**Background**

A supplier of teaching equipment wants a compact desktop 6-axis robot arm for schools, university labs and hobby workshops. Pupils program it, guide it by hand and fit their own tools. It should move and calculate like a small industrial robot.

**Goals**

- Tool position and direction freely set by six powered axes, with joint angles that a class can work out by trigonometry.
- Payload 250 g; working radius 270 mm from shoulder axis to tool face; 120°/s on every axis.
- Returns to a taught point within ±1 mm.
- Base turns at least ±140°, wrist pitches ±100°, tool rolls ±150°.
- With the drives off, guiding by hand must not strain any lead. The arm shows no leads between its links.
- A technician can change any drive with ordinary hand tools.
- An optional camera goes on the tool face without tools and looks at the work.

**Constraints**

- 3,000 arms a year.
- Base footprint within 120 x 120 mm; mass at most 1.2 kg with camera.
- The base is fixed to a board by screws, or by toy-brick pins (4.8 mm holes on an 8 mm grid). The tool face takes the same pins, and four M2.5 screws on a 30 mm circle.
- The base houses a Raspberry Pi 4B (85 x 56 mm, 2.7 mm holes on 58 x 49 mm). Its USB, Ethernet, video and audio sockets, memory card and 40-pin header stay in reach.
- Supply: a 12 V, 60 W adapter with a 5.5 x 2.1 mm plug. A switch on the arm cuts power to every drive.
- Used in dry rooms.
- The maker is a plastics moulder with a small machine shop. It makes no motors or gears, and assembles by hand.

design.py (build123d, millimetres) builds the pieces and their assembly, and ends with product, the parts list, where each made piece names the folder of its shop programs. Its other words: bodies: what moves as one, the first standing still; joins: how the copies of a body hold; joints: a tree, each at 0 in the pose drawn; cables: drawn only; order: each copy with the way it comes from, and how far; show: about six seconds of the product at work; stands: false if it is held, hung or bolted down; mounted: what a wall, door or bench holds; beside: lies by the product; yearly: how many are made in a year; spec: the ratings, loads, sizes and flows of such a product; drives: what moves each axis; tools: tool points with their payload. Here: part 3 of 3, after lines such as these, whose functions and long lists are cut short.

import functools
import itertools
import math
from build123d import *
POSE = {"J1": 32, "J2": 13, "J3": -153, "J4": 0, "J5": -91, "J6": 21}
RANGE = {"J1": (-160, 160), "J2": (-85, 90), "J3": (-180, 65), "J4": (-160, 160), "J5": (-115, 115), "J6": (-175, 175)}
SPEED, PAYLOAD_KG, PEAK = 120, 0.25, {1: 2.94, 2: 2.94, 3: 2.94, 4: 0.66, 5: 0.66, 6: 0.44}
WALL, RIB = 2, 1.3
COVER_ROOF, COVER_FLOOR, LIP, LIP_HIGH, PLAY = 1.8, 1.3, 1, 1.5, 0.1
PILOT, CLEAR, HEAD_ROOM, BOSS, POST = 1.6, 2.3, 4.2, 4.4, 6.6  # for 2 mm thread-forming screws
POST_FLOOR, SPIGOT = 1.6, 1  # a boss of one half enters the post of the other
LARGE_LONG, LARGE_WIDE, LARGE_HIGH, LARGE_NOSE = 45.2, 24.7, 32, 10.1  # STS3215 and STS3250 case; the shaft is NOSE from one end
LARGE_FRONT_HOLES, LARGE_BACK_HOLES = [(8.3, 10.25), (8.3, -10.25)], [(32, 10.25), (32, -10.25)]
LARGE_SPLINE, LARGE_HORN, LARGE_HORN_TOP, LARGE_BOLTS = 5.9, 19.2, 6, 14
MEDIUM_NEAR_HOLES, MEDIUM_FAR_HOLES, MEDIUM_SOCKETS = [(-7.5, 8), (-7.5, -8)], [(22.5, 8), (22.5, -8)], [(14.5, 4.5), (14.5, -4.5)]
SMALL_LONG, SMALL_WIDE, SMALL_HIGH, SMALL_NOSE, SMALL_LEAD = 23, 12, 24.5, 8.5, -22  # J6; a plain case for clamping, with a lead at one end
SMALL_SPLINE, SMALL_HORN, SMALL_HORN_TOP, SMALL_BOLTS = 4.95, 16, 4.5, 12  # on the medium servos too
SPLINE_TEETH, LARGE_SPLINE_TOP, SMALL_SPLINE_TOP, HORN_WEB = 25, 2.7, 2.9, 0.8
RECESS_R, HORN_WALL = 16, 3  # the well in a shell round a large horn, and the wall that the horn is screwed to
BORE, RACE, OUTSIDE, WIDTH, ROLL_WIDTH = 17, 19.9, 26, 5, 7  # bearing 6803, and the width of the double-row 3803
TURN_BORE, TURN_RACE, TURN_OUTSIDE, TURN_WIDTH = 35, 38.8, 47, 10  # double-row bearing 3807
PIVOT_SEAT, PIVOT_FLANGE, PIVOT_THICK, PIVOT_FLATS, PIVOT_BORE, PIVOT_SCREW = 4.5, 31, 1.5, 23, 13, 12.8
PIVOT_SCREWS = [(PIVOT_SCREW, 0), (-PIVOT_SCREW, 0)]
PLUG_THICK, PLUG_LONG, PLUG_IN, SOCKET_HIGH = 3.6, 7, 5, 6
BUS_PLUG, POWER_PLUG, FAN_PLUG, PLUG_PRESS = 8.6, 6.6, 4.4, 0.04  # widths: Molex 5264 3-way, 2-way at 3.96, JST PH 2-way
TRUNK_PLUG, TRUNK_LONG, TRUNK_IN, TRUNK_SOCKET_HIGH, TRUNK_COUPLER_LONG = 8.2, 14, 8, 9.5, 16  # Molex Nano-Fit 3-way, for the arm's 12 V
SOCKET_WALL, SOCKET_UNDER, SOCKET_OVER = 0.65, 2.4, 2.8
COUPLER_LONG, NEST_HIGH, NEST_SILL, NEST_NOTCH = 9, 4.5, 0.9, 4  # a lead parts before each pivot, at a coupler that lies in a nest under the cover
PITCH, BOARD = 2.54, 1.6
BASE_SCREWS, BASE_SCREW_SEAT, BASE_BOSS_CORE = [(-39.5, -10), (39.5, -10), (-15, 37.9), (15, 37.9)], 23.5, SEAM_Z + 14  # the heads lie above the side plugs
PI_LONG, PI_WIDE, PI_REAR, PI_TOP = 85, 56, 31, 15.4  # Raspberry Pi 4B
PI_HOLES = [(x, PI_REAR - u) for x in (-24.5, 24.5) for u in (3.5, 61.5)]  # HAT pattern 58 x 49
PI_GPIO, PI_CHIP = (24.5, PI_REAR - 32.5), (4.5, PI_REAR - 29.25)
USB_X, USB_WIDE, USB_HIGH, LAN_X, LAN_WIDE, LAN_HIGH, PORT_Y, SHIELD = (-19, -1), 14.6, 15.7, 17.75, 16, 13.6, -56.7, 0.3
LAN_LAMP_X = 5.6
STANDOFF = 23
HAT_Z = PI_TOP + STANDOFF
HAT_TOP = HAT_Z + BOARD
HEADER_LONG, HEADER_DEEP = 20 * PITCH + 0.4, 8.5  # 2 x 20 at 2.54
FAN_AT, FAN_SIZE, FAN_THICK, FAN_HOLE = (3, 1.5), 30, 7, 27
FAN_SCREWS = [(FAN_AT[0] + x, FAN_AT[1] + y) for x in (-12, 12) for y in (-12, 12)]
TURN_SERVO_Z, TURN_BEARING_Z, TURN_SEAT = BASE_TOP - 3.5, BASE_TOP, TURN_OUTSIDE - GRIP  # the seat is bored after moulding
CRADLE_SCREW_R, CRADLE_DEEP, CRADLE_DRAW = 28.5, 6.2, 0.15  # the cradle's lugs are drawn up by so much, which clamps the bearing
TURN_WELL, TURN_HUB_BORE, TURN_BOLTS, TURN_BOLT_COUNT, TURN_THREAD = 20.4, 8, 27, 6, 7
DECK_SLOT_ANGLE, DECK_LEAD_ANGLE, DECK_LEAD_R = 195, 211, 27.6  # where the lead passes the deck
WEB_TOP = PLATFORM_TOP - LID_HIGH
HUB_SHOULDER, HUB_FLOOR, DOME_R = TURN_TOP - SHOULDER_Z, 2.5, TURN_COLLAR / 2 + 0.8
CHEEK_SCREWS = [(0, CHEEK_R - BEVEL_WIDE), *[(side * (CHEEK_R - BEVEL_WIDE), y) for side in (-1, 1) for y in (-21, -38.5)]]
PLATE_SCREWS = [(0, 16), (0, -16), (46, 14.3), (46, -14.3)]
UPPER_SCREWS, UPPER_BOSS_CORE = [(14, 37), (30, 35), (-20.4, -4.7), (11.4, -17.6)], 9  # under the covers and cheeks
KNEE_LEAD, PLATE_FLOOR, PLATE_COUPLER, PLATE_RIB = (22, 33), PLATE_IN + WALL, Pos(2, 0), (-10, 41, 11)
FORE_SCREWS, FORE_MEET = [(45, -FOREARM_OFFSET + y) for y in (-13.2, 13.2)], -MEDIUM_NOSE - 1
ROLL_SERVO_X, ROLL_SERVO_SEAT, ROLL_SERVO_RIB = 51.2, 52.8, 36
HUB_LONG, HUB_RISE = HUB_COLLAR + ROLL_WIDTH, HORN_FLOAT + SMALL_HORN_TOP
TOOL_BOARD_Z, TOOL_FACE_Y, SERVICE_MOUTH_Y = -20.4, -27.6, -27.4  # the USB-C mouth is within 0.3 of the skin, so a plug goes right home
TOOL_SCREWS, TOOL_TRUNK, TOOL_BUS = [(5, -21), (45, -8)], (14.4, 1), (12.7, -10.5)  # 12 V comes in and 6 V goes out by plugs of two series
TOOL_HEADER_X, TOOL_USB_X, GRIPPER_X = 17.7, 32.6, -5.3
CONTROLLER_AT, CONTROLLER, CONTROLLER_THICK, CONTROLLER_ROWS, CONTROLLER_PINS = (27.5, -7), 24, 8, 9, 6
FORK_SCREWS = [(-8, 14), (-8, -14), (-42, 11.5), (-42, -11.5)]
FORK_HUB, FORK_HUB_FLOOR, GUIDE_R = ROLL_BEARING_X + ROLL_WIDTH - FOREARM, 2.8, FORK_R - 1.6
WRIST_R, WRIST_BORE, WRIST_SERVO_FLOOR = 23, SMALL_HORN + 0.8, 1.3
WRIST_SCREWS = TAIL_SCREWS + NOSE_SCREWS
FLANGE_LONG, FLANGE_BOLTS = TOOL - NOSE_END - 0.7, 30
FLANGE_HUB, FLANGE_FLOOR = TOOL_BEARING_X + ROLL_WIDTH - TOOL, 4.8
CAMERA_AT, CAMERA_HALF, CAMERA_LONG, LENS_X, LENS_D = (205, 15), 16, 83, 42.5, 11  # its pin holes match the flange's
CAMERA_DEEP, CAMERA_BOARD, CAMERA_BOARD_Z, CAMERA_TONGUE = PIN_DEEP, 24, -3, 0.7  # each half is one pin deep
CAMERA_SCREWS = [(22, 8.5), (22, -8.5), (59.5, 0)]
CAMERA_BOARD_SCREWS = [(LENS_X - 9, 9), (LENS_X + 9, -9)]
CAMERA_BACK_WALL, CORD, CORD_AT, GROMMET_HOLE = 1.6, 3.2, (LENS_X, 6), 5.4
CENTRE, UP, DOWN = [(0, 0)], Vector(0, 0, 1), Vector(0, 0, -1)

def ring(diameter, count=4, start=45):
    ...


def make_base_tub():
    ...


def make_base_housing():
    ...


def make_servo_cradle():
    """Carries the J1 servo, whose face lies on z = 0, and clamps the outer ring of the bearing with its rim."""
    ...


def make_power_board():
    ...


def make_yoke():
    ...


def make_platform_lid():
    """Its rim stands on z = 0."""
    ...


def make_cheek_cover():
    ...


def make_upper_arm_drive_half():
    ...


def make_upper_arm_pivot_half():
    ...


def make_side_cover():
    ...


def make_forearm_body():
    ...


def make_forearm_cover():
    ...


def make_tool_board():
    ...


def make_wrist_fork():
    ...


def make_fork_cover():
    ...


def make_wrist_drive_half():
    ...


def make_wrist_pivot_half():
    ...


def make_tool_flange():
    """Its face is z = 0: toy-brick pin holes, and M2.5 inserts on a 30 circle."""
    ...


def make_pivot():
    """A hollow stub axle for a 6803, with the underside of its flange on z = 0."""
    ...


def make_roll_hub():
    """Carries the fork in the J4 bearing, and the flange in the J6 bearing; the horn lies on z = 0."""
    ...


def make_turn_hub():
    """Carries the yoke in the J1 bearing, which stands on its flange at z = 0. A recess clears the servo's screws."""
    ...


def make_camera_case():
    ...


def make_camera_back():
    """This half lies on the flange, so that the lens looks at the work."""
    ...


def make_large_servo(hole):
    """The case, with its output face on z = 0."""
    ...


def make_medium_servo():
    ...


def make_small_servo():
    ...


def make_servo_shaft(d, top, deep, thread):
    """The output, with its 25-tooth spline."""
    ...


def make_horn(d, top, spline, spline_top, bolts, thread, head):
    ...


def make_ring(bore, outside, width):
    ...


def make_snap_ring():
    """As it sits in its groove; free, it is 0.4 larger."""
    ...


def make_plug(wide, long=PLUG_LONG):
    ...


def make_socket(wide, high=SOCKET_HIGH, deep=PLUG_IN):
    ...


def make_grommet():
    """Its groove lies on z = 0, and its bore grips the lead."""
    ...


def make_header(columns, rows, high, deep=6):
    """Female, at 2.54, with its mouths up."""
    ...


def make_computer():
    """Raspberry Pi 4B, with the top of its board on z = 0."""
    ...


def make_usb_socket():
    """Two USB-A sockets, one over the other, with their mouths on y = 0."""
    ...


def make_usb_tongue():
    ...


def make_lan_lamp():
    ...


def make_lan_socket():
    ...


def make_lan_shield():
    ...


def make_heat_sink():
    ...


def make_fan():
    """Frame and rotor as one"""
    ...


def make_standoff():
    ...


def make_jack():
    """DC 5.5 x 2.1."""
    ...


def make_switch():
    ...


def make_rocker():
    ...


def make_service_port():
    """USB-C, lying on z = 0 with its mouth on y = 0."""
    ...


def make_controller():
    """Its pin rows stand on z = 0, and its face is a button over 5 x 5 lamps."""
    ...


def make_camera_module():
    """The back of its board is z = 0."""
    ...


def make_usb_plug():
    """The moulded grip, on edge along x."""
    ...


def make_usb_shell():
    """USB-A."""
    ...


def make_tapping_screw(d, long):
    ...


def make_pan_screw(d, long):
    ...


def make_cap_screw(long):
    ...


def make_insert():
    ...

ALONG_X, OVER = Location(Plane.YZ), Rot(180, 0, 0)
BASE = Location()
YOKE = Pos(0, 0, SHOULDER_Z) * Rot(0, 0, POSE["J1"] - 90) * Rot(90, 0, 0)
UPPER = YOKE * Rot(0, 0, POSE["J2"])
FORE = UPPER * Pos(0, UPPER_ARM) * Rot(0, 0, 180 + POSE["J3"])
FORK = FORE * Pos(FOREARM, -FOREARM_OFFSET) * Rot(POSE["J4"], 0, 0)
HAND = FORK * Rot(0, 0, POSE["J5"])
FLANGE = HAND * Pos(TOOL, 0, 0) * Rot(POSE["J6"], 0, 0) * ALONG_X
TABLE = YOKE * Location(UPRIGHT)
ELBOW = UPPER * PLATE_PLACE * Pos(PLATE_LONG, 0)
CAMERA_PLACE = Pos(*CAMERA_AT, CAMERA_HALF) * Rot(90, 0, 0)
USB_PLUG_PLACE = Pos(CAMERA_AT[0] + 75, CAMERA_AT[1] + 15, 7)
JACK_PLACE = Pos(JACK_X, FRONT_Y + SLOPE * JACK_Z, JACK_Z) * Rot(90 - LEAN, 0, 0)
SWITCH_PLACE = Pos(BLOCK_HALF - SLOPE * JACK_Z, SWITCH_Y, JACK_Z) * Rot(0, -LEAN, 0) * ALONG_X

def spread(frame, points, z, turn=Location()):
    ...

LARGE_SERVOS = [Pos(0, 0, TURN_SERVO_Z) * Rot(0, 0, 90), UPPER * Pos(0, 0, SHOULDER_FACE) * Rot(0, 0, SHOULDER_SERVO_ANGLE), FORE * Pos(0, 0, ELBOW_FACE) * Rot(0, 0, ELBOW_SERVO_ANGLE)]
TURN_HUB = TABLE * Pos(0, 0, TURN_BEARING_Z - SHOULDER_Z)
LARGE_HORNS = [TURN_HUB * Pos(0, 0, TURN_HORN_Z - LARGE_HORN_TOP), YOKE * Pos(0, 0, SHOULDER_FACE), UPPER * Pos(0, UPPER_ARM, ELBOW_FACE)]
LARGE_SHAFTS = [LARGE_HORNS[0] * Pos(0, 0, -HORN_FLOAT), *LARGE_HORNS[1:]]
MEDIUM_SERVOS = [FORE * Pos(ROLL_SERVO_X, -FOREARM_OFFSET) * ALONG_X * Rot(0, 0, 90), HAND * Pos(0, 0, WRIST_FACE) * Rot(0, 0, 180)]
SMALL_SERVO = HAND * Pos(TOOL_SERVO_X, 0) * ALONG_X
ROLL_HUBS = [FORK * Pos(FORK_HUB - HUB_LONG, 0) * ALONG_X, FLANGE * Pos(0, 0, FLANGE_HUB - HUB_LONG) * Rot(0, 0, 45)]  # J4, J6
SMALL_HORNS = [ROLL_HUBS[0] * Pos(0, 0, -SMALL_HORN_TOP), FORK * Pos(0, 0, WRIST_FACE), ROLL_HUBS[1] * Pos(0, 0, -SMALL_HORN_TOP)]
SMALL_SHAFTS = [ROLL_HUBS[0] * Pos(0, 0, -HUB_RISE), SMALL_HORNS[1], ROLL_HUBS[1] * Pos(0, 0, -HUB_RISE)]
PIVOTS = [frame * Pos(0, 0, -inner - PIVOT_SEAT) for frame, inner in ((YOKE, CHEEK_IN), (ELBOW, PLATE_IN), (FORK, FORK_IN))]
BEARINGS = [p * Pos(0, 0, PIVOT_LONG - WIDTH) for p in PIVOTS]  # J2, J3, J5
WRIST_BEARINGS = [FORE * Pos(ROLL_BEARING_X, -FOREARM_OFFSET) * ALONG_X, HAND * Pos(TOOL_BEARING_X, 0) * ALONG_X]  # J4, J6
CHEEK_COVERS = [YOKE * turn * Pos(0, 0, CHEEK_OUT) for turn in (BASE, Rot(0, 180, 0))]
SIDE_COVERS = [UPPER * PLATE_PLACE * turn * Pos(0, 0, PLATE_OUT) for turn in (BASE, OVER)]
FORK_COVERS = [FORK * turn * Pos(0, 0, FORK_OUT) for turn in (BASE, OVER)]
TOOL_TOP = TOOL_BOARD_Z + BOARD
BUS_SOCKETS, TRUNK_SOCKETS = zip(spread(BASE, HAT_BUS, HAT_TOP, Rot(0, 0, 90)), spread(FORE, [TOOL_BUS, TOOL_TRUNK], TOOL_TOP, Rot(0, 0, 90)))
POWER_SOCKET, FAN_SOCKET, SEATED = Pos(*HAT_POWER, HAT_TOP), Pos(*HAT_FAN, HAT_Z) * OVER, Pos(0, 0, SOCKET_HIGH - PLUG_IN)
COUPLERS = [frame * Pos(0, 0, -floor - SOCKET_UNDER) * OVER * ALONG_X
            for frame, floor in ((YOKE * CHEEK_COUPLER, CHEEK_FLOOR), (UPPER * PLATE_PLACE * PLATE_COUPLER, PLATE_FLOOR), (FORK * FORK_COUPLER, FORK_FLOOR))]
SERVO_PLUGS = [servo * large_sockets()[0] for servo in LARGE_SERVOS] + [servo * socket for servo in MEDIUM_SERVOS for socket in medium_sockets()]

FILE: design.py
BUS_PLUGS = [socket * SEATED for socket in BUS_SOCKETS] + SERVO_PLUGS + [COUPLERS[2] * Pos(0, 0, COUPLER_LONG - PLUG_IN)]
# Trunk plugs: the two board sockets, then the couplers before J2 and J3
TRUNK_PLUGS = [socket * Pos(0, 0, TRUNK_SOCKET_HIGH - TRUNK_IN) for socket in TRUNK_SOCKETS] + [c * Pos(0, 0, TRUNK_COUPLER_LONG - TRUNK_IN) for c in COUPLERS[:2]]
SERVO_SCREWS = [
    *[p for servo in LARGE_SERVOS[::2] for p in spread(servo, LARGE_FRONT_HOLES, WALL)],
    *spread(MEDIUM_SERVOS[0], MEDIUM_NEAR_HOLES + MEDIUM_FAR_HOLES, ROLL_SERVO_SEAT - ROLL_SERVO_X),
    *spread(MEDIUM_SERVOS[1], MEDIUM_NEAR_HOLES, WRIST_SERVO_FLOOR),
]
COVER_SCREWS = [p for covers, points in ((CHEEK_COVERS, CHEEK_SCREWS), (SIDE_COVERS, PLATE_SCREWS), (FORK_COVERS, FORK_SCREWS)) for c in covers for p in spread(c, points, COVER_FLOOR)]
SHELL_SCREWS = [
    *spread(UPPER, UPPER_SCREWS, -SPIGOT - POST_FLOOR, OVER),
    *spread(FORE, FORE_SCREWS, FORE_MEET - POST_FLOOR, OVER),
    *spread(LARGE_SERVOS[2], LARGE_BACK_HOLES, -LARGE_HIGH - POST_FLOOR, OVER),
    *spread(HAND, WRIST_SCREWS, -SPIGOT - POST_FLOOR, OVER),
]

if __name__ == "__main__":
    screw_6, screw_8, screw_m3, screw_m2 = make_tapping_screw(2, 6), make_tapping_screw(2, 8), make_pan_screw(3, 6), make_cap_screw(4)
    large_servo, large_shaft = make_large_servo(PILOT), make_servo_shaft(LARGE_SPLINE, LARGE_SPLINE_TOP, 10, 3)
    medium_servo, small_shaft = make_medium_servo(), make_servo_shaft(SMALL_SPLINE, SMALL_SPLINE_TOP, 8, 2)
    large_horn = make_horn(LARGE_HORN, LARGE_HORN_TOP, LARGE_SPLINE, LARGE_SPLINE_TOP, LARGE_BOLTS, 3, 6)
    small_horn = make_horn(SMALL_HORN, SMALL_HORN_TOP, SMALL_SPLINE, SMALL_SPLINE_TOP, SMALL_BOLTS, 2, 4.3)
    inner_ring, outer_ring = make_ring(BORE, RACE, WIDTH), make_ring(RACE + 0.1, OUTSIDE, WIDTH)
    wide_inner_ring, wide_outer_ring = make_ring(BORE, RACE, ROLL_WIDTH), make_ring(RACE + 0.1, OUTSIDE, ROLL_WIDTH)
    bus_plug, bus_socket, insert, standoff, tongue, usb_socket = make_plug(BUS_PLUG), make_socket(BUS_PLUG), make_insert(), make_standoff(), make_usb_tongue(), make_usb_socket()
    board_screw, yoke_screw, short_screw, base_screw = make_pan_screw(2.5, 6), make_pan_screw(2.5, 8), make_tapping_screw(2.5, 8), make_tapping_screw(2.5, 16)
    hub_screw, flange_screw, servo_screw_m2 = make_cap_screw(14), make_cap_screw(16), make_pan_screw(2, 6)
    trunk_plug, trunk_socket, trunk_coupler = make_plug(TRUNK_PLUG, TRUNK_LONG), make_socket(TRUNK_PLUG, TRUNK_SOCKET_HIGH, TRUNK_IN), make_socket(TRUNK_PLUG, TRUNK_COUPLER_LONG, TRUNK_IN)
    assembly = Compound(children=[
        BASE * make_base_tub(),  # Base tub-1
        BASE * make_base_housing(),  # Base housing-1
        *[p * base_screw for p in spread(BASE, BASE_SCREWS, BASE_SCREW_SEAT, OVER)],  # Base screw
        *[p * insert for p in spread(BASE, PI_HOLES, PI_TOP - BOARD) + spread(FLANGE, ring(FLANGE_BOLTS), 0)],  # Insert
        Pos(0, 0, PI_TOP) * make_computer(),  # Computer-1
        *[Pos(x, PORT_Y, PI_TOP) * usb_socket for x in USB_X],  # USB socket
        *[Pos(USB_X[0], PORT_Y, PI_TOP + z) * tongue for z in (4, 12.5)],  # USB 2 tongue
        *[Pos(USB_X[1], PORT_Y, PI_TOP + z) * tongue for z in (4, 12.5)],  # USB 3 tongue
        Pos(LAN_X, PORT_Y, PI_TOP) * make_lan_socket(),  # Ethernet socket-1
        Pos(LAN_X, PORT_Y, PI_TOP) * make_lan_shield(),  # Ethernet shield-1
        Pos(LAN_X - LAN_LAMP_X, PORT_Y, PI_TOP) * make_lan_lamp(),  # Ethernet green lamp-1
        Pos(LAN_X + LAN_LAMP_X, PORT_Y, PI_TOP) * make_lan_lamp(),  # Ethernet yellow lamp-1
        Pos(*PI_CHIP, PI_TOP + 2.4) * make_heat_sink(),  # Heat sink-1
        *[p * standoff for p in spread(BASE, PI_HOLES, PI_TOP)],  # Standoff
        Pos(0, 0, HAT_Z) * make_power_board(),  # Power board-1
        *[p * board_screw for p in spread(BASE, PI_HOLES, HAT_TOP)],  # Power board screw
        Pos(*PI_GPIO, HAT_Z) * Rot(180, 0, 90) * make_header(20, 2, STANDOFF - 2.5),  # Stacking header-1
        Pos(0, PORT_Y + HEADER_DEEP, HAT_TOP + PITCH) * Rot(90, 0, 0) * make_header(20, 2, HEADER_DEEP),  # Front header-1
        Pos(*FAN_AT, HAT_Z - FAN_THICK) * make_fan(),  # Fan-1
        *[p * short_screw for p in spread(BASE, FAN_SCREWS, HAT_TOP)],  # Fan screw
        FAN_SOCKET * make_socket(FAN_PLUG),  # Fan socket-1
        FAN_SOCKET * SEATED * make_plug(FAN_PLUG),  # Fan plug-1
        POWER_SOCKET * make_socket(POWER_PLUG),  # Power socket-1
        POWER_SOCKET * SEATED * make_plug(POWER_PLUG),  # Power plug-1
        JACK_PLACE * make_jack(),  # Power jack-1
        SWITCH_PLACE * make_switch(),  # Power switch-1
        SWITCH_PLACE * make_rocker(),  # Switch rocker-1
        *[p * bus_socket for p in BUS_SOCKETS],  # Bus socket
        *[p * bus_plug for p in BUS_PLUGS],  # Bus plug
        COUPLERS[2] * make_socket(BUS_PLUG, COUPLER_LONG),  # Coupler-1
        *[p * trunk_socket for p in TRUNK_SOCKETS],  # Trunk socket
        *[p * trunk_plug for p in TRUNK_PLUGS],  # Trunk plug
        *[p * trunk_coupler for p in COUPLERS[:2]],  # Trunk coupler
        *[p * large_servo for p in LARGE_SERVOS[::2]],  # Large servo
        *[p * large_shaft for p in LARGE_SHAFTS[::2]],  # Large servo output
        LARGE_SERVOS[1] * make_large_servo(2),  # Shoulder servo-1
        LARGE_SHAFTS[1] * large_shaft,  # Shoulder servo output-1
        *[p * large_horn for p in LARGE_HORNS],  # Large horn
        *[p * Pos(0, 0, LARGE_SPLINE_TOP + HORN_WEB) * screw_m3 for p in LARGE_HORNS[1:]],  # Large spline screw
        *[p * screw_m3 for horn in LARGE_HORNS for p in spread(horn, ring(LARGE_BOLTS), LARGE_HORN_TOP + HORN_WALL)],  # Large horn screw
        *[p * screw_6 for p in SERVO_SCREWS],  # Servo screw
        *[p * servo_screw_m2 for p in spread(LARGE_SERVOS[1], LARGE_FRONT_HOLES, WALL)],  # Shoulder servo screw
        *[p * medium_servo for p in MEDIUM_SERVOS],  # Medium servo
        *[p * small_shaft for p in SMALL_SHAFTS[:2]],  # Medium servo output
        SMALL_SERVO * make_small_servo(),  # Small servo-1
        SMALL_SHAFTS[2] * small_shaft,  # Small servo output-1
        *[p * small_horn for p in SMALL_HORNS],  # Small horn
        SMALL_HORNS[1] * Pos(0, 0, SMALL_SPLINE_TOP + HORN_WEB) * servo_screw_m2,  # Small spline screw-1
        *[p * screw_m2 for p in spread(SMALL_HORNS[1], ring(SMALL_BOLTS), SMALL_HORN_TOP + WALL)],  # Small horn screw
        LARGE_SERVOS[0] * make_servo_cradle(),  # Servo cradle-1
        *[p * short_screw for p in spread(LARGE_SERVOS[0], ring(2 * CRADLE_SCREW_R), -CRADLE_DEEP, OVER)],  # Cradle screw
        Pos(0, 0, TURN_BEARING_Z) * make_ring(TURN_RACE + 0.1, TURN_OUTSIDE, TURN_WIDTH),  # Base bearing outer ring-1
        Pos(0, 0, TURN_BEARING_Z) * make_ring(TURN_BORE, TURN_RACE, TURN_WIDTH),  # Base bearing inner ring-1
        TURN_HUB * make_turn_hub(),  # Turn hub-1
        *[p * yoke_screw for p in spread(TURN_HUB, ring(TURN_BOLTS, TURN_BOLT_COUNT, 0), TURN_WIDTH + HUB_FLOOR)],  # Yoke screw
        *[p * wide_outer_ring for p in WRIST_BEARINGS],  # Wrist bearing outer ring
        *[p * wide_inner_ring for p in WRIST_BEARINGS],  # Wrist bearing inner ring
        WRIST_BEARINGS[0] * Pos(0, 0, ROLL_WIDTH) * make_snap_ring(),  # Snap ring-1
        *[p * outer_ring for p in BEARINGS],  # Bearing outer ring
        *[p * inner_ring for p in BEARINGS],  # Bearing inner ring
        *[p * make_pivot() for p in PIVOTS],  # Pivot
        *[p * screw_6 for pivot in PIVOTS for p in spread(pivot, PIVOT_SCREWS, -PIVOT_THICK, OVER)],  # Pivot screw
        YOKE * make_yoke(),  # Yoke-1
        TABLE * Pos(0, 0, WEB_TOP) * make_platform_lid(),  # Platform lid-1
        *[p * make_cheek_cover() for p in CHEEK_COVERS],  # Cheek cover
        UPPER * make_upper_arm_drive_half(),  # Upper arm drive half-1
        UPPER * make_upper_arm_pivot_half(),  # Upper arm pivot half-1
        *[p * make_side_cover() for p in SIDE_COVERS],  # Side cover
        FORE * make_forearm_body(),  # Forearm body-1
        FORE * make_forearm_cover(),  # Forearm cover-1
        FORE * Pos(0, 0, TOOL_BOARD_Z) * make_tool_board(),  # Tool board-1
        *[p * screw_6 for p in spread(FORE, TOOL_SCREWS, TOOL_TOP)],  # Tool board screw
        FORE * Pos(*CONTROLLER_AT, TOOL_BOARD_Z) * OVER * make_controller(),  # Controller-1
        FORE * Pos(TOOL_HEADER_X, TOOL_FACE_Y + HEADER_DEEP, TOOL_BOARD_Z - PITCH / 2) * Rot(90, 0, 0) * make_header(7, 1, HEADER_DEEP),  # Tool header-1
        FORE * Pos(TOOL_USB_X, SERVICE_MOUTH_Y, TOOL_BOARD_Z) * Rot(0, 180, 0) * make_service_port(),  # Service port-1
        FORE * Pos(GRIPPER_X, TOOL_FACE_Y + 8, TOOL_TOP + SOCKET_UNDER) * Rot(90, 0, 0) * make_socket(BUS_PLUG, 7.9),  # Gripper socket-1
        *[p * make_roll_hub() for p in ROLL_HUBS],  # Roll hub
        *[p * hub_screw for p in spread(ROLL_HUBS[0], ring(SMALL_BOLTS), HUB_LONG + FORK_HUB_FLOOR)],  # Hub screw
        *[p * flange_screw for p in spread(ROLL_HUBS[1], ring(SMALL_BOLTS), HUB_LONG + FLANGE_FLOOR)],  # Flange screw
        FORK * make_wrist_fork(),  # Wrist fork-1
        *[p * make_fork_cover() for p in FORK_COVERS],  # Fork cover
        HAND * make_wrist_drive_half(),  # Wrist drive half-1
        HAND * make_wrist_pivot_half(),  # Wrist pivot half-1
        FLANGE * make_tool_flange(),  # Tool flange-1
        *[p * screw_8 for p in SHELL_SCREWS],  # Shell screw
        *[p * screw_6 for p in COVER_SCREWS],  # Cover screw
        CAMERA_PLACE * make_camera_case(),  # Camera case-1
        CAMERA_PLACE * make_camera_back(),  # Camera back-1
        CAMERA_PLACE * Pos(*CORD_AT, -CAMERA_DEEP) * make_grommet(),  # Camera grommet-1
        CAMERA_PLACE * Pos(LENS_X, 0, CAMERA_BOARD_Z) * make_camera_module(),  # Camera module-1
        *[p * screw_6 for p in spread(CAMERA_PLACE, CAMERA_BOARD_SCREWS, CAMERA_BOARD_Z, OVER) + spread(CAMERA_PLACE, CAMERA_SCREWS, -POST_FLOOR, OVER)],  # Camera screw
        USB_PLUG_PLACE * make_usb_plug(),  # Camera plug-1
        USB_PLUG_PLACE * make_usb_shell(),  # Camera plug shell-1
    ])


# ================================================================ leads
WIRE, TRUNK_WIRE, WIRE_BEND = 1.2, 1.3, 4.7  # 22 and 20 AWG with thin insulation, and the radius of their bundles' bends
SPLICE = 4.6  # a sleeve over three crimped splices, where a servo's own lead branches off the trunk


def at(frame, x=0, y=0, z=0):
    return [round(v, 3) for v in (frame * Pos(x, y, z)).position]


def way(frame, x, y, z):
    return [round(v, 6) for v in (frame * Pos(x, y, z)).position - frame.position]


def run(body, frame, *corners, bend=WIRE_BEND):
    return [(body, Vector(at(frame, *corner)), bend) for corner in corners]


def around(body, frame, r, z, start, end):
    """Corners whose roundings lie on a circle."""
    count = math.ceil(abs(end - start) / 45)
    step = math.radians(end - start) / count
    turns = [math.radians(start) + step * (k + 0.5) for k in range(count)]
    reach = r / math.cos(step / 2)
    return run(body, frame, *[(reach * math.cos(t), reach * math.sin(t), z) for t in turns], bend=0.75 * r)


def leave(body, plug, clear=WIRE_BEND + 0.1, long=PLUG_LONG):
    """From the back of a plug to the first corner."""
    return run(body, plug, (0, 0, long), (0, 0, long + clear))


def wires(corners, d, finishes):
    """Wires side by side along a way with rounded corners."""
    heading = (corners[1][1] - corners[0][1]).normalized()
    across = heading.cross(Vector(0.1, 0.2, 1)).normalized()
    marks = [(corners[0][0], corners[0][1], heading, across)]
    for (body, corner, bend), (_, goal, _) in zip(corners[1:], corners[2:]):
        onward = (goal - corner).normalized()
        turn = heading.get_angle(onward)
        reach = bend * math.tan(math.radians(turn / 2))
        if (corner - heading * reach - marks[-1][1]).length > 0.6 or body != marks[-1][0]:
            marks.append((body, corner - heading * reach, heading, across))
        heading, across = onward, across.rotate(Axis((0, 0, 0), heading.cross(onward)), turn)
        marks.append((body, corner + heading * reach, heading, across))
    if (corners[-1][1] - marks[-1][1]).length < 0.6:
        marks.pop()
    marks.append((corners[-1][0], corners[-1][1], heading, across))
    offsets = ring(d / math.sin(math.pi / len(finishes)), len(finishes)) if len(finishes) > 1 else CENTRE
    rounded = lambda v: [round(c, 3) for c in v]
    return [{"d": d, "finish": finish, "through": [[body, rounded(p + a * u + h.cross(a) * v), rounded(h)] for body, p, h, a in marks]} for finish, (u, v) in zip(finishes, offsets)]


def bus(*runs, d=WIRE):
    return wires([corner for part in runs for corner in part], d, ["black plastic", "red plastic", "white plastic"])


def trunk(*runs):
    return bus(*runs, d=TRUNK_WIRE)


def arrive(body, plug, clear=WIRE_BEND + 0.1, long=PLUG_LONG):
    return leave(body, plug, clear, long)[::-1]


def couple(body, coupler):
    """The end of a lead, in the back of its coupler."""
    return run(body, coupler, (0, 0, 0))


ROLL = FORK * ALONG_X * Rot(0, 0, -90)  # across J4, with x toward the lead's slot
DECK_LEAD = ring(2 * DECK_LEAD_R, 1, DECK_LEAD_ANGLE - 6)[0]
SHOULDER_SPLICE, ELBOW_SPLICE = run("upper arm", UPPER, (3.3, 5, -18.5), (8.3, 12.5, -18.5)), run("forearm", FORE, (-6, 0, -20), (-15, 0, -20))
# Leads from tub to housing, and from the forearm's body to its cover, lie in service loops: they are plugged with the two 80 apart.
# The loops of J1 and J4 are taped flat and heat-set to their U, so they keep their shape while the joint is closed over them.
LEADS = [
    *bus(leave("base", BUS_PLUGS[0]), run("base", BASE, (-22, 27, 52.8), (-22, 27, 66), (-16.5, 0, 66), (-16.5, 0, 42.2), (-5.2, 0, 42.2)), arrive("base", BUS_PLUGS[2])),
    # through the deck, in a rolling loop in the trough round the J1 bearing, and up the cheek; then in through the J2 pivot
    *trunk(leave("base", TRUNK_PLUGS[0], long=TRUNK_LONG), run("base", BASE, (-22, -19, 60.3), (-32, -19, 60.3), (-32, 20, 60.3), (-32, 20, 70), (*DECK_LEAD, 70), (*DECK_LEAD, 86.3)),
           around("base", BASE, 27.2, 86.3, 215, 458), run("base", BASE, (-12.5, 25.2, 86.3)), run("yoke", BASE, (-13.7, 33.9, 89.7)), around("yoke", BASE, 35.7, 89.7, 100, 48),
           run("yoke", COUPLERS[0], (0, 0, -8.8)), couple("yoke", COUPLERS[0])),
    *trunk(leave("yoke", TRUNK_PLUGS[2], 2, TRUNK_LONG), run("yoke", YOKE, (0, -11, -38), (0, 0, -38)), run("upper arm", UPPER, (0, 0, -18.5)), SHOULDER_SPLICE[:1]),
    *wires(SHOULDER_SPLICE, SPLICE, ["black rubber"]),
    *bus(SHOULDER_SPLICE[1:], run("upper arm", UPPER, (10, 27, -16), (-2, 27, -16)), arrive("upper arm", BUS_PLUGS[3])),
    # out through the knee and behind the side cover; then in through the J3 pivot
    *trunk(SHOULDER_SPLICE[1:], run("upper arm", UPPER, (*KNEE_LEAD, -18.5), (*KNEE_LEAD, -PLATE_FLOOR - SOCKET_UNDER)), couple("upper arm", COUPLERS[1])),
    *trunk(leave("upper arm", TRUNK_PLUGS[3], long=TRUNK_LONG), run("upper arm", ELBOW, (-19, -5.5, -41), (-13, -5.5, -41), (0, 0, -41)), run("forearm", FORE, (0, 0, -20)), ELBOW_SPLICE[:1]),
    *wires(ELBOW_SPLICE, SPLICE, ["black rubber"]),
    *bus(ELBOW_SPLICE[1:], run("forearm", FORE, (-25, -3, -20), (-22, -12, -13)), arrive("forearm", BUS_PLUGS[4], 6)),
    *trunk(ELBOW_SPLICE[1:], run("forearm", FORE, (-25, 2, -20), (-18, 7, -10), (9, 8, -7.5), (23, 6.5, -7.5), (23, 6.5, 22)), arrive("forearm", TRUNK_PLUGS[1], 25.3, TRUNK_LONG)),
    *bus(leave("forearm", BUS_PLUGS[1], 35), run("forearm", FORE, (5, -21, 24.2), (5, -21, 0), (19, -21, 0), (19, -21, 14.5)), arrive("forearm", BUS_PLUGS[6], 7.2)),
    # out beside the J4 bearing, in a rolling loop round it and into the fork's cheek; then in through the J5 pivot
    *bus(leave("forearm", BUS_PLUGS[5]), run("forearm", FORE, (21.4, -3.5, -12.7), (38, -10.2, -12.7), (45, -10.2, -13.4), (50, -10.2, -16.5), (57.5, -10.2, -16.5)),
         around("forearm", ROLL, 16.3, -48.5, 8, 85), run("forearm", FORK, (-48.5, 16.3, 4)), run("fork", FORK, (-39, 16.3, 4)), around("fork", ROLL, 16.3, -39, 85, 28),
         run("fork", FORK, (-40.8, 1, -17.2)), run("fork", COUPLERS[2], (0, 0, -5)), couple("fork", COUPLERS[2])),
    *bus(leave("fork", BUS_PLUGS[9], 2.6), run("fork", FORK, (-15, 5.5, -28.5), (0, 0, -28.5)), run("wrist", HAND, (0, 0, -11.7)), arrive("wrist", BUS_PLUGS[8], 4.7)),
    *bus(run("wrist", SMALL_SERVO, (-SMALL_NOSE, 0, SMALL_LEAD)), run("wrist", HAND, (15.2, -13.4, 0), (3, -13.4, -4), (-7, -16, -12)), arrive("wrist", BUS_PLUGS[7], 4.5)),
    *wires(run("base", BASE, (FAN_AT[0] - FAN_SIZE / 2, -4, 33), (-21, -4, 33), (-21, 6, 25.7)) + arrive("base", FAN_SOCKET * SEATED), 1, ["black plastic", "red plastic"]),
    *wires(run("base", JACK_PLACE, (-3.6, 0, -16)) + run("base", BASE, (-19.6, -33, 57), (-19.6, -33, 72), (-19.6, -50, 72), (-5, -50, 72), (-5, -24, 72), (-5, -24, 48), bend=6), 1.8, ["black plastic"]),

    *wires(run("base", JACK_PLACE, (3.6, 0, -16)) + run("base", BASE, (-12.4, -34.5, 57), (1, -34.5, 57), (7, -47.6, 57), bend=5.6) + run("base", SWITCH_PLACE, (-3.6, 0, -14)), 1.8, ["red plastic"]),
    *wires(run("base", SWITCH_PLACE, (3.6, 0, -14)) + run("base", BASE, (11.5, -40.4, 57), (11.5, -28, 57), (11.5, -28, 72), (11.5, -50, 72), (-1, -50, 72), (-1, -24, 72), (-1, -24, 48), bend=5.8), 1.8, ["red plastic"]),
]


def hank(left, top, bottom, crest, near, far):
    return [(24, bottom / 3, near), (55, -6, near), (52, crest, near - 2), (20, crest - 3, near - 2), (-14, top / 2, near - 2), (left + 20, top, near - 2),
            (left - 1, top - 2, near - 3), (left + 2, bottom, far), (left + 26, bottom, far), (-12, bottom / 2, far)]


HANK = [*hank(-69, 16, -5, 22, -22, -35), *hank(-63, 9, -14.3, 20, -28, -39), *hank(-56, 6, -9, 18, -34, -55)]
CAMERA_LEAD = wires(run("base", CAMERA_PLACE, (*CORD_AT, CAMERA_BOARD_Z - 0.1), (*CORD_AT, -21), (22, 27, -14), (-13, 45, -14), (-17, 2, -17), *HANK, (14, -9, -47), (26, -9, -15), bend=10)
                    + run("base", USB_PLUG_PLACE, (-26, 0, 0)), CORD, ["black rubber"])


# ================================================================ the product
def copies(name, *numbers):
    return [f"{name}-{n}" for n in numbers]


def some(name, first, count):
    return copies(name, *range(first, first + count))


def put(names, frame=BASE, side=(0, 0, 1), travel=40):
    return {"put": names.split(", ") if isinstance(names, str) else names, "from": way(frame, *side), "travel": travel}


def moulded(name, finish="#a9aeab plastic"):
    return {name: {"folder": name.lower().replace(" ", "_"), "material": "PC-ABS", "finish": finish}}


def unit(bought, finish, grams, material="PA6", **more):
    return {"bought": bought, "finish": finish, "material": material, "grams": grams, **more}


def tapped(points, d, pitch, z0, z1):
    return [{"male": False, "d": d, "pitch": pitch, "from": [x, y, z0], "to": [x, y, z1]} for x, y in points]


def large_drive(k, frame):
    """A large servo goes in from inside and is screwed on; then its horn."""
    return [put(LARGE_UNITS[k], frame, BACK, 70), put(LARGE_SCREWS[k], frame), put(f"Large horn-{k}", frame), put(f"Large spline screw-{k - 1}", frame)]


def bearing(k, frame, side, name="Bearing"):
    return put([f"{name} outer ring-{k}", f"{name} inner ring-{k}"], frame, side)


def roll_hub(k):
    """The hub is pressed into its bearing on the bench."""
    return {"group": f"roll hub {k}", "steps": [put(f"Roll hub-{k}"), bearing(k, ROLL_HUBS[k - 1], (0, 0, 1), "Wrist bearing")]}


def pivot(k, frame):
    """The link's lead is drawn out through the cheek, the pivot is slid on over it, and the lead is coupled and laid in its nest."""
    coupler, plug = COUPLED[k]
    coupled = {"group": f"coupler {k}", "steps": [put(coupler), put(plug, COUPLERS[k - 1], travel=10)]}
    return [put(f"Pivot-{k}", frame, BACK), put(some("Pivot screw", 2 * k - 1, 2), frame, BACK), coupled, put(f"@coupler {k}", frame, BACK)]


def covers(name, frame, first, count):
    return [step for k, side in ((0, (0, 0, 1)), (1, BACK)) for step in (put(f"{name}-{k + 1}", frame, side), put(some("Cover screw", first + k * count, count), frame, side))]


def plugs(*numbers, travel=6):
    return [put(f"Bus plug-{n}", BUS_PLUGS[n - 1], travel=travel) for n in numbers]


BACK, AHEAD = (0, 0, -1), (1, 0, 0)
PI, LARGE = "Raspberry Pi 4B 5 V 6 W", "bus servo STS3215 12 V 2.7 A 2.94 N m, 345:1, 12-bit magnetic encoder"
MEDIUM = "bus servo 34 x 20 x 26, 6 V 1.6 A 1.18 N m, 12-bit magnetic encoder"
SMALL = "bus servo 23 x 12 x 27.5 in a plain case with a lead, 6 V 1.2 A 0.44 N m, 12-bit magnetic encoder"
SHOULDER = "bus servo STS3250 12 V 4.2 A 4.9 N m, 12-bit magnetic encoder"
LARGE_UNITS = {k: [f"{name}-{n}", f"{name} output-{n}"] for k, name, n in ((1, "Large servo", 1), (2, "Shoulder servo", 1), (3, "Large servo", 2))}
LARGE_SCREWS = {1: some("Servo screw", 1, 2), 2: some("Shoulder servo screw", 1, 2), 3: some("Servo screw", 3, 2)}
WRIST_UNITS = {k: [f"{name}-{n}", f"{name} output-{n}"] for k, name, n in ((4, "Medium servo", 1), (5, "Medium servo", 2), (6, "Small servo", 1))}
COUPLED = {1: ["Trunk coupler-1", "Trunk plug-3"], 2: ["Trunk coupler-2", "Trunk plug-4"], 3: ["Coupler-1", "Bus plug-10"]}
SWITCH, CAMERA_CORD = "rocker switch 12 V 6 A, snap-in", "USB-A plug on the camera's lead"
TURN_BEARING, WRIST_BEARING = "double-row angular contact ball bearing 3807-2Z 35x47x10", "double-row angular contact ball bearing 3803-2Z 17x26x7"
PI_PARTS = ["Computer-1", "Ethernet socket-1", "Ethernet shield-1", "Ethernet green lamp-1", "Ethernet yellow lamp-1", *some("USB socket", 1, 2), *some("USB 2 tongue", 1, 2), *some("USB 3 tongue", 1, 2)]
CAMERA_PARTS = ["Camera case-1", "Camera back-1", "Camera grommet-1", "Camera module-1", *some("Camera screw", 1, 5), "Camera plug-1", "Camera plug shell-1"]
large_output = lambda k: [LARGE_UNITS[k][1], f"Large horn-{k}", *some("Large horn screw", 4 * k - 3, 4)]
small_output = lambda k: [WRIST_UNITS[k][1], f"Small horn-{k - 3}"]
pivot_parts = lambda k: [f"Pivot-{k}", f"Bearing inner ring-{k}", *some("Pivot screw", 2 * k - 1, 2), *COUPLED[k]]
LINKS = ["base", "yoke", "upper arm", "forearm", "fork", "wrist", "flange"]
AXES = [(TABLE, (0, 0, 1)), (UPPER, (0, 0, 1)), (FORE, (0, 0, 1)), (FORK, AHEAD), (HAND, (0, 0, 1)), (FLANGE, (0, 0, 1))]
PLUGGED = [*some("Bus socket", 1, 2), *[LARGE_UNITS[k][0] for k in (1, 2, 3)], *copies("Medium servo", 1, 1, 2, 2), "Coupler-1"]
move = lambda seconds, *angles: {"move": {joint: angle - POSE[joint] for joint, angle in zip(POSE, angles)}, "seconds": seconds}

product = {
    "name": "Compact desktop 6-axis robot arm",
    "yearly": 3000,
    "pieces": {
        **{name: piece for n in ("Base tub", "Base housing", "Servo cradle", "Yoke", "Platform lid", "Cheek cover", "Upper arm drive half", "Upper arm pivot half", "Side cover", "Forearm body", "Forearm cover",
                                 "Wrist fork", "Fork cover", "Wrist drive half", "Wrist pivot half", "Tool flange") for name, piece in moulded(n).items()},
        **moulded("Camera case", "#e6e6ee plastic"),
        **moulded("Camera back", "#e6e6ee plastic"),
        "Pivot": {"folder": "pivot", "material": "aluminium 6061-T6", "finish": "aluminium"},
        "Roll hub": {"folder": "roll_hub", "material": "aluminium 6061-T6", "finish": "aluminium"},
        "Turn hub": {"folder": "turn_hub", "material": "aluminium 6061-T6", "finish": "aluminium"},
        "Power board": {"folder": "power_board", "material": "FR4", "finish": "green plastic"},
        "Tool board": {"folder": "tool_board", "material": "FR4", "finish": "green plastic"},
        "Large servo": unit(LARGE, "black plastic", 52.5, "PA6-GF30"),
        "Large servo output": unit(LARGE, "brass", 2.5, "brass C360", threads=tapped(CENTRE, 3, 0.5, LARGE_SPLINE_TOP, -5)),
        "Shoulder servo": unit(SHOULDER, "#30343c paint", 72, "aluminium 6061-T6", threads=tapped(LARGE_FRONT_HOLES, 2, 0.4, 0, -7)),
        "Shoulder servo output": unit(SHOULDER, "steel", 2.5, "steel C45", threads=tapped(CENTRE, 3, 0.5, LARGE_SPLINE_TOP, -5)),
        "Large horn": unit("servo horn 25T 19.2, 4 x M3 on 14", "aluminium", 2.5, "aluminium 6061-T6", threads=tapped(ring(LARGE_BOLTS), 3, 0.5, LARGE_HORN_TOP, LARGE_HORN_TOP - 3.3)),
        "Medium servo": unit(MEDIUM, "black plastic", 21, "PA6-GF30"),
        "Medium servo output": unit(MEDIUM, "steel", 1.3, "steel C45", threads=tapped(CENTRE, 2, 0.4, SMALL_SPLINE_TOP, -5)),
        "Small servo": unit(SMALL, "#30343c paint", 19.2, "aluminium 6061-T6"),
        "Small servo output": unit(SMALL, "brass", 1.3, "brass C360", threads=tapped(CENTRE, 2, 0.4, SMALL_SPLINE_TOP, -5)),
        "Small horn": unit("servo horn 25T 16, 4 x M2 on 12", "aluminium", 1.3, "aluminium 6061-T6", threads=tapped(ring(SMALL_BOLTS), 2, 0.4, SMALL_HORN_TOP, SMALL_HORN_TOP - 2.3)),
        "Base bearing outer ring": unit(TURN_BEARING, "steel", 24, "bearing steel 100Cr6"),
        "Base bearing inner ring": unit(TURN_BEARING, "steel", 16, "bearing steel 100Cr6"),
        "Wrist bearing outer ring": unit(WRIST_BEARING, "steel", 7, "bearing steel 100Cr6"),
        "Wrist bearing inner ring": unit(WRIST_BEARING, "steel", 4.5, "bearing steel 100Cr6"),
        "Snap ring": unit("snap ring for bores SB 26 x 1.2", "blackened steel", 1.2, "spring steel", flexible=True),
        "Bearing outer ring": {"bought": "BEARING 6803"},
        "Bearing inner ring": {"bought": "BEARING 6803"},
        "Computer": unit(PI, "#1d6b3a plastic", 28, "FR4"),
        "USB socket": unit(PI, "steel", 5, "steel DC01", inside="black plastic"),
        "USB 2 tongue": unit(PI, "black plastic", 0.3),
        "USB 3 tongue": unit(PI, "#2a9fe0 plastic", 0.3),
        "Ethernet socket": unit(PI, "black plastic", 5),
        "Ethernet shield": unit(PI, "steel", 2, "steel DC01"),
        "Ethernet green lamp": unit(PI, "#3f8f4a plastic", 0.02, "PC"),
        "Ethernet yellow lamp": unit(PI, "#c9b437 plastic", 0.02, "PC"),
        "Heat sink": unit("heat sink 14 x 14 x 8 with thermal tape", "aluminium", 2.5, "aluminium 6063-T6"),
        "Fan": unit("fan 30 x 30 x 7, 5 V 0.6 W", "black plastic", 6, "PBT-GF30"),
        "Standoff": unit("hex standoff M2.5 x 23, male and female", "brass", 3, "brass C360",
                         threads=[*tapped(CENTRE, 2.5, 0.45, STANDOFF, STANDOFF - 7), {"male": True, "d": 2.5, "pitch": 0.45, "from": [0, 0, 0], "to": [0, 0, -5]}]),
        "Stacking header": unit("female stacking header 2 x 20, 2.54", "black plastic", 8),
        "Front header": unit("female header 2 x 20, 2.54, right angle", "black plastic", 4),
        "Tool header": unit("female header 1 x 7, 2.54, right angle", "black plastic", 0.7),
        "Service port": unit("USB-C receptacle, 16 pins", "blackened steel", 0.6, "stainless steel 304"),
        "Gripper socket": unit("socket Molex 5268, 3-way, 3 A", "#d8c79a plastic", 0.4),
        "Bus socket": unit("socket Molex 5267, 3-way, 3 A", "#efe8d4 plastic", 0.3),
        "Bus plug": unit("plug Molex 5264, 3-way, 3 A", "#efe8d4 plastic", 0.3),
        "Coupler": unit("wire-to-wire socket for Molex 5264, 3-way, 3 A", "#efe8d4 plastic", 0.5),
        "Trunk socket": unit("board socket Molex Nano-Fit, 3-way, 8 A", "black plastic", 0.6),
        "Trunk plug": unit("plug Molex Nano-Fit, 3-way, 8 A", "black plastic", 0.7),
        "Trunk coupler": unit("wire-to-wire socket Molex Nano-Fit, 3-way, 8 A", "black plastic", 0.9),
        "Power socket": unit("board socket, 2-way, 3.96 pitch, 7 A", "#efe8d4 plastic", 0.6),
        "Power plug": unit("crimp plug, 2-way, 3.96 pitch, 7 A", "#efe8d4 plastic", 0.6),
        "Fan socket": unit("socket JST PH, 2-way, 2 A", "#efe8d4 plastic", 0.2),
        "Fan plug": unit("plug JST PH, 2-way, 2 A", "#efe8d4 plastic", 0.2),
        "Power jack": unit("DC jack 5.5 x 2.1, 12 V 5 A, snap-in", "black plastic", 3),
        "Power switch": unit(SWITCH, "black plastic", 2.5),
        "Switch rocker": unit(SWITCH, "#d02a1e plastic", 0.5),
        "Controller": unit("ESP32 controller module with 5 x 5 LED button, 5 V 1 W", "#e8e8e4 plastic", 7, "PC"),
        "Camera module": unit("USB camera module 24 x 24 with lens, 5 V 0.7 W", "black plastic", 5, "FR4"),
        "Camera grommet": unit("strain-relief grommet for a 3.2 lead, hole 5.4", "black rubber", 0.1, "rubber EPDM"),
        "Camera plug": unit(CAMERA_CORD, "black plastic", 3, "PVC"),
        "Camera plug shell": unit(CAMERA_CORD, "steel", 1.5, "steel DC01"),
        "Insert": {"bought": "INSERT M2.5x4"},
        "Base screw": {"bought": "TAPPING 2.5x16"},
        "Fan screw": {"bought": "TAPPING 2.5x8"},
        "Cradle screw": {"bought": "TAPPING 2.5x8"},
        # The machine screws are bought with a nylon locking patch
        "Power board screw": {"bought": "ISO7045 M2.5x6"},
        "Yoke screw": {"bought": "ISO7045 M2.5x8"},
        "Shoulder servo screw": {"bought": "ISO7045 M2x6"},
        "Large spline screw": {"bought": "ISO7045 M3x6"},
        "Large horn screw": {"bought": "ISO7045 M3x6"},
        "Small spline screw": {"bought": "ISO7045 M2x6"},
        "Small horn screw": {"bought": "ISO4762 M2x4", "finish": "blackened steel"},
        "Hub screw": {"bought": "ISO4762 M2x14", "finish": "blackened steel"},
        "Flange screw": {"bought": "ISO4762 M2x16", "finish": "blackened steel"},
        "Shell screw": {"bought": "TAPPING 2x8", "finish": "blackened steel"},
        **{f"{use} screw": {"bought": "TAPPING 2x6", "finish": "blackened steel"} for use in ("Cover", "Servo", "Pivot", "Tool board", "Camera")},
    },
    "bodies": {
        "base": ["Base tub-1", "Base housing-1"],
        "yoke": ["Yoke-1", "Platform lid-1", *some("Cheek cover", 1, 2), *some("Cover screw", 1, 10), "Turn hub-1", *some("Yoke screw", 1, TURN_BOLT_COUNT), "Base bearing inner ring-1",
                 *large_output(1), *large_output(2), "Large spline screw-1", *pivot_parts(1)],
        "upper arm": ["Upper arm drive half-1", "Upper arm pivot half-1", *some("Side cover", 1, 2), *some("Cover screw", 11, 8), *some("Shell screw", 1, 4), "Shoulder servo-1", *LARGE_SCREWS[2],
                      "Bus plug-4", "Bearing outer ring-1", *large_output(3), "Large spline screw-2", *pivot_parts(2)],
        "forearm": ["Forearm body-1", "Forearm cover-1", *some("Shell screw", 5, 4), "Large servo-2", *LARGE_SCREWS[3], "Medium servo-1", *some("Servo screw", 5, 4), "Tool board-1",
                    *some("Tool board screw", 1, 2), "Controller-1", "Tool header-1", "Service port-1", "Gripper socket-1", "Bus socket-2", *copies("Bus plug", 2, 5, 6, 7),
                    "Trunk socket-2", "Trunk plug-2", "Bearing outer ring-2", "Wrist bearing outer ring-1", "Snap ring-1"],
        "fork": ["Wrist fork-1", *some("Fork cover", 1, 2), *some("Cover screw", 19, 8), "Roll hub-1", *some("Hub screw", 1, 4), "Wrist bearing inner ring-1", *small_output(4), *small_output(5),
                 "Small spline screw-1", *some("Small horn screw", 1, 4), *pivot_parts(3)],
        "wrist": ["Wrist drive half-1", "Wrist pivot half-1", *some("Shell screw", 9, 4), "Medium servo-2", *some("Servo screw", 9, 2), "Small servo-1", *some("Bus plug", 8, 2), "Bearing outer ring-3",
                  "Wrist bearing outer ring-2"],
        "flange": ["Tool flange-1", *some("Insert", 5, 4), "Roll hub-2", "Wrist bearing inner ring-2", *small_output(6), *some("Flange screw", 1, 4)],
    },
    "joins": [
        *[[f"Insert-{k + 1}", ("Base tub-1", "Tool flange-1")[k // 4], "press"] for k in range(8)],  # set with heat
        ["Heat sink-1", "Computer-1", "glue"],  # by its thermal tape
        *[[part, "Power board-1", "solder"] for part in ("Stacking header-1", "Front header-1", "Fan socket-1", "Power socket-1", "Bus socket-1", "Trunk socket-1")],
        *[[part, "Tool board-1", "solder"] for part in ("Controller-1", "Tool header-1", "Service port-1", "Gripper socket-1", "Bus socket-2", "Trunk socket-2")],
        # Every plug is keyed, holds by a friction latch and comes out by hand
        *[[f"Bus plug-{k + 1}", socket, "press"] for k, socket in enumerate(PLUGGED)],
        *[[f"Trunk plug-{k + 1}", socket, "press"] for k, socket in enumerate(some("Trunk socket", 1, 2) + some("Trunk coupler", 1, 2))],
        ["Power plug-1", "Power socket-1", "press"],
        ["Fan plug-1", "Fan socket-1", "press"],
        ["Power jack-1", "Base housing-1", "snap"],
        ["Power switch-1", "Base housing-1", "snap"],
        ["Platform lid-1", "Yoke-1", "snap"],
        ["Camera grommet-1", "Camera back-1", "snap"],
        ["Base bearing outer ring-1", "Base housing-1", "press"],
        ["Base bearing inner ring-1", "Turn hub-1", "press"],
        *[[f"Bearing outer ring-{k + 1}", shell, "press"] for k, shell in enumerate(("Upper arm pivot half-1", "Forearm cover-1", "Wrist pivot half-1"))],
        *[[f"Wrist bearing inner ring-{k}", f"Roll hub-{k}", "press"] for k in (1, 2)],
        ["Wrist bearing outer ring-1", "Forearm body-1", "press"],
        ["Snap ring-1", "Forearm body-1", "snap"],
    ],
    "joints": [{"name": joint, "type": "hinge", "on": on, "moves": moves, "at": at(frame), "axis": way(frame, *axis), "range": [end - POSE[joint] for end in RANGE[joint]]}
               for joint, on, moves, (frame, axis) in zip(POSE, LINKS, LINKS[1:], AXES)],
    "drives": [
        # J2's current is limited to 2.5 A, which gives it the peak of its neighbours.
        *[{"joint": f"J{k}", "by": LARGE_UNITS[k], "rated": rated, "peak": PEAK[k], "speed": SPEED, "brake": False} for k, rated in ((1, 0.98), (2, 1.57), (3, 0.98))],
        # J4 and J5 are rated at a quarter of their stall torque, and limited to 0.9 A. Full payload on a level wrist asks 0.18 N m, or 0.28 with its centre 40 beyond the flange.
        *[{"joint": f"J{k}", "by": WRIST_UNITS[k], "rated": rated, "peak": PEAK[k], "speed": SPEED, "brake": False} for k, rated in ((4, 0.29), (5, 0.29), (6, 0.15))],
    ],
    "tools": [{"on": "Tool flange-1", "at": at(FLANGE), "payload_kg": PAYLOAD_KG}],
    # Inlet: 12 V 5 A from the adapter, by the jack, the rocker switch (the only stop: it cuts every drive) and 18 AWG wire to the power board's 5 A fuse, in a holder.
    # Holding full payload at full reach takes 3.7 A, gripper and computer included. A shunt and current monitor behind the fuse let the computer slow the axes and lower their torque limits before 5 A is reached.
    # 12 V bus, J1: the power board's bus socket, behind a 3 A resettable fuse, to the J1 servo, 2.7 A at stall.
    # 12 V trunk: 8 A plugs and 20 AWG, guarded by the inlet's fuse, for 7.6 A with every drive at its peak. A 3 A lead branches off to each of J2 (2.5 A) and J3 (2.7 A); it ends on the tool board (2.4 A), in a socket that no 6 V plug fits.
    # 5 V 5 A: converter on the power board, by its own plug to the fan, and through an ideal diode and the stacking header to the computer, whose USB-C therefore can't feed the drives.
    # 6 V 5 A: converter on the tool board, to the gripper socket (1.2 A), and to the J4 servo and on to J5 and J6 (0.9 + 0.9 + 1.2 A).
    # 5 V 0.5 A: regulator on the tool board, to the controller and the tool header.
    # 3.3 V 0.6 A: a regulator on each board, for its bus driver; on the tool board also for the service port's bridge and the tool header.
    # Data: the white wire of every bus lead, half duplex at 1 Mbit/s, between the computer's UART2 (pins 27 and 28), the controller and the servos.
    # Each servo holds its own motor driver and magnetic encoder; there are no brakes. The camera takes 5 V from a USB socket.
    "cables": LEADS + CAMERA_LEAD,
    # Each lead is threaded, coupler or plug first, as the piece that it passes goes on; the steps name only its ends
    "order": [
        put("Base tub-1"), put(some("Insert", 1, 4)), put(PI_PARTS), put("Heat sink-1"), put(some("Standoff", 1, 4)),
        {"group": "power board", "steps": [
            put("Power board-1"), put("Front header-1, Power socket-1, Bus socket-1, Trunk socket-1"), put("Stacking header-1, Fan socket-1", side=BACK),
            put("Fan-1", side=BACK), put(some("Fan screw", 1, 4)), put("Fan plug-1", side=BACK)]},
        put("@power board"), put(some("Power board screw", 1, 4)), put("Power plug-1"), put("Trunk plug-1"), *plugs(1),
        {"group": "housing", "steps": [
            {"group": "turn hub", "steps": [put("Turn hub-1"), bearing(1, BASE, (0, 0, 1), "Base bearing"), put("Large horn-1", side=BACK), put(some("Large horn screw", 1, 4))]},
            {"group": "cradle", "steps": [put("Servo cradle-1"), put(LARGE_UNITS[1], side=BACK), put(LARGE_SCREWS[1]), *plugs(3)]},
            put("Base housing-1"), put("@turn hub", side=BACK, travel=80), put("@cradle", side=BACK, travel=70), put(some("Cradle screw", 1, 4), side=BACK, travel=60),
            put("Power jack-1", JACK_PLACE), put("Power switch-1, Switch rocker-1", SWITCH_PLACE)]},
        {"put": ["@housing"], "path": [[0, -2.2, 0], [0, 0, 70]]}, put(some("Base screw", 1, 4), side=BACK),
        put("Yoke-1"), put(some("Yoke screw", 1, TURN_BOLT_COUNT)), put("Platform lid-1", travel=80),
        {"group": "wrist", "steps": [
            {"group": "tool servo", "steps": [put(WRIST_UNITS[6], FLANGE), put("Small horn-3", FLANGE)]}, roll_hub(2),
            put("Wrist drive half-1", HAND), put(WRIST_UNITS[5], HAND, BACK), put(some("Servo screw", 9, 2), HAND), put("@tool servo", HAND, BACK), put("@roll hub 2", HAND, BACK), *plugs(8, 9),
            put("Wrist pivot half-1", HAND, BACK), put(some("Shell screw", 9, 4), HAND, BACK), bearing(3, HAND, BACK), put("Small horn-2", HAND),
            {"group": "flange", "steps": [put("Tool flange-1", FLANGE), put(some("Insert", 5, 4), FLANGE)]}, put("@flange", FLANGE), put(some("Flange screw", 1, 4), FLANGE)]},
        {"group": "forearm", "steps": [
            {"group": "roll servo", "steps": [put(WRIST_UNITS[4], FORE), *plugs(6, 7)]},
            put("Forearm body-1", FORE), *large_drive(3, FORE), *plugs(5),
            {"put": ["@roll servo"], "path": [way(FORE, -3.5, 0, 0), way(FORE, 0, 0, -70)]}, put(some("Servo screw", 5, 4), FORE, AHEAD),
            {"group": "forearm cover", "steps": [
                {"group": "tool board", "steps": [
                    put("Tool board-1", FORE), put("Controller-1, Tool header-1, Service port-1", FORE, BACK), put("Gripper socket-1, Bus socket-2, Trunk socket-2", FORE)]},
                put("Forearm cover-1", FORE), put("@tool board", FORE, travel=50), put(some("Tool board screw", 1, 2), FORE), *plugs(2), put("Trunk plug-2", FORE), bearing(2, FORE, BACK)]},
            {"put": ["@forearm cover"], "path": [way(FORE, 0, 2.4, 0), way(FORE, 0, 0, -60)]}, put(some("Shell screw", 5, 4), FORE, BACK, 60),
            put("Small horn-1", FORE, AHEAD), roll_hub(1), put("@roll hub 1", FORE, AHEAD), put("Snap ring-1", FORE, AHEAD),
            put("Wrist fork-1", FORK, AHEAD), put(some("Hub screw", 1, 4), FORK, AHEAD),
            put("@wrist", FORK, AHEAD, 60), *pivot(3, FORK), put(some("Small horn screw", 1, 4), FORK), put("Small spline screw-1", FORK), *covers("Fork cover", FORK, 19, 4)]},
        {"group": "arm", "steps": [
            put("Upper arm drive half-1", UPPER), *large_drive(2, UPPER), *plugs(4), put("@forearm", UPPER, BACK, 90), put(some("Large horn screw", 9, 4), UPPER),
            put("Upper arm pivot half-1", UPPER, BACK, 50), put(some("Shell screw", 1, 4), UPPER, BACK, 50), bearing(1, UPPER, BACK), *pivot(2, UPPER), *covers("Side cover", UPPER, 11, 4)]},
        put("@arm", travel=70), *pivot(1, YOKE), put(some("Large horn screw", 5, 4), YOKE), *covers("Cheek cover", YOKE, 1, 5),
        {"group": "camera", "steps": [
            put("Camera case-1", CAMERA_PLACE), put("Camera module-1", CAMERA_PLACE, BACK), put(some("Camera screw", 1, 2), CAMERA_PLACE, BACK),
            put("Camera back-1", CAMERA_PLACE, BACK), put("Camera grommet-1", CAMERA_PLACE, BACK), put(some("Camera screw", 3, 3), CAMERA_PLACE, BACK)]},
        put("@camera"), put("Camera plug-1, Camera plug shell-1"),
    ],
    "show": [move(1.6, 60, 0, -20, 0, 30, 0), move(1, 60, 45, 5, 0, 40, 60), move(0.8, 40, 10, -15, 45, 60, 0), move(1.2, -110, 10, -15, -45, 60, -90),
             move(0.8, -110, 50, -5, 0, 45, -120), move(1.6, *POSE.values())],
    "stands": False,
    "mounted": ["Base tub-1"],
    "beside": CAMERA_PARTS,
    # The arm's 1000 g, and an estimate of 30 g for the camera.
    "spec": {"grams": 1030, "volts": 12, "watts": 60, "mates": [["Tool flange-1", f"PCD {FLANGE_BOLTS}"]],
             # The payload, and each drive at its peak
             "loads": [{"on": "Tool flange-1", "newtons": round(9.81 * PAYLOAD_KG, 2), "way": [0, 0, -1], "at": at(FLANGE)},
                       *[{"joint": f"J{k}", "newton_metres": peak} for k, peak in PEAK.items()]]},
}
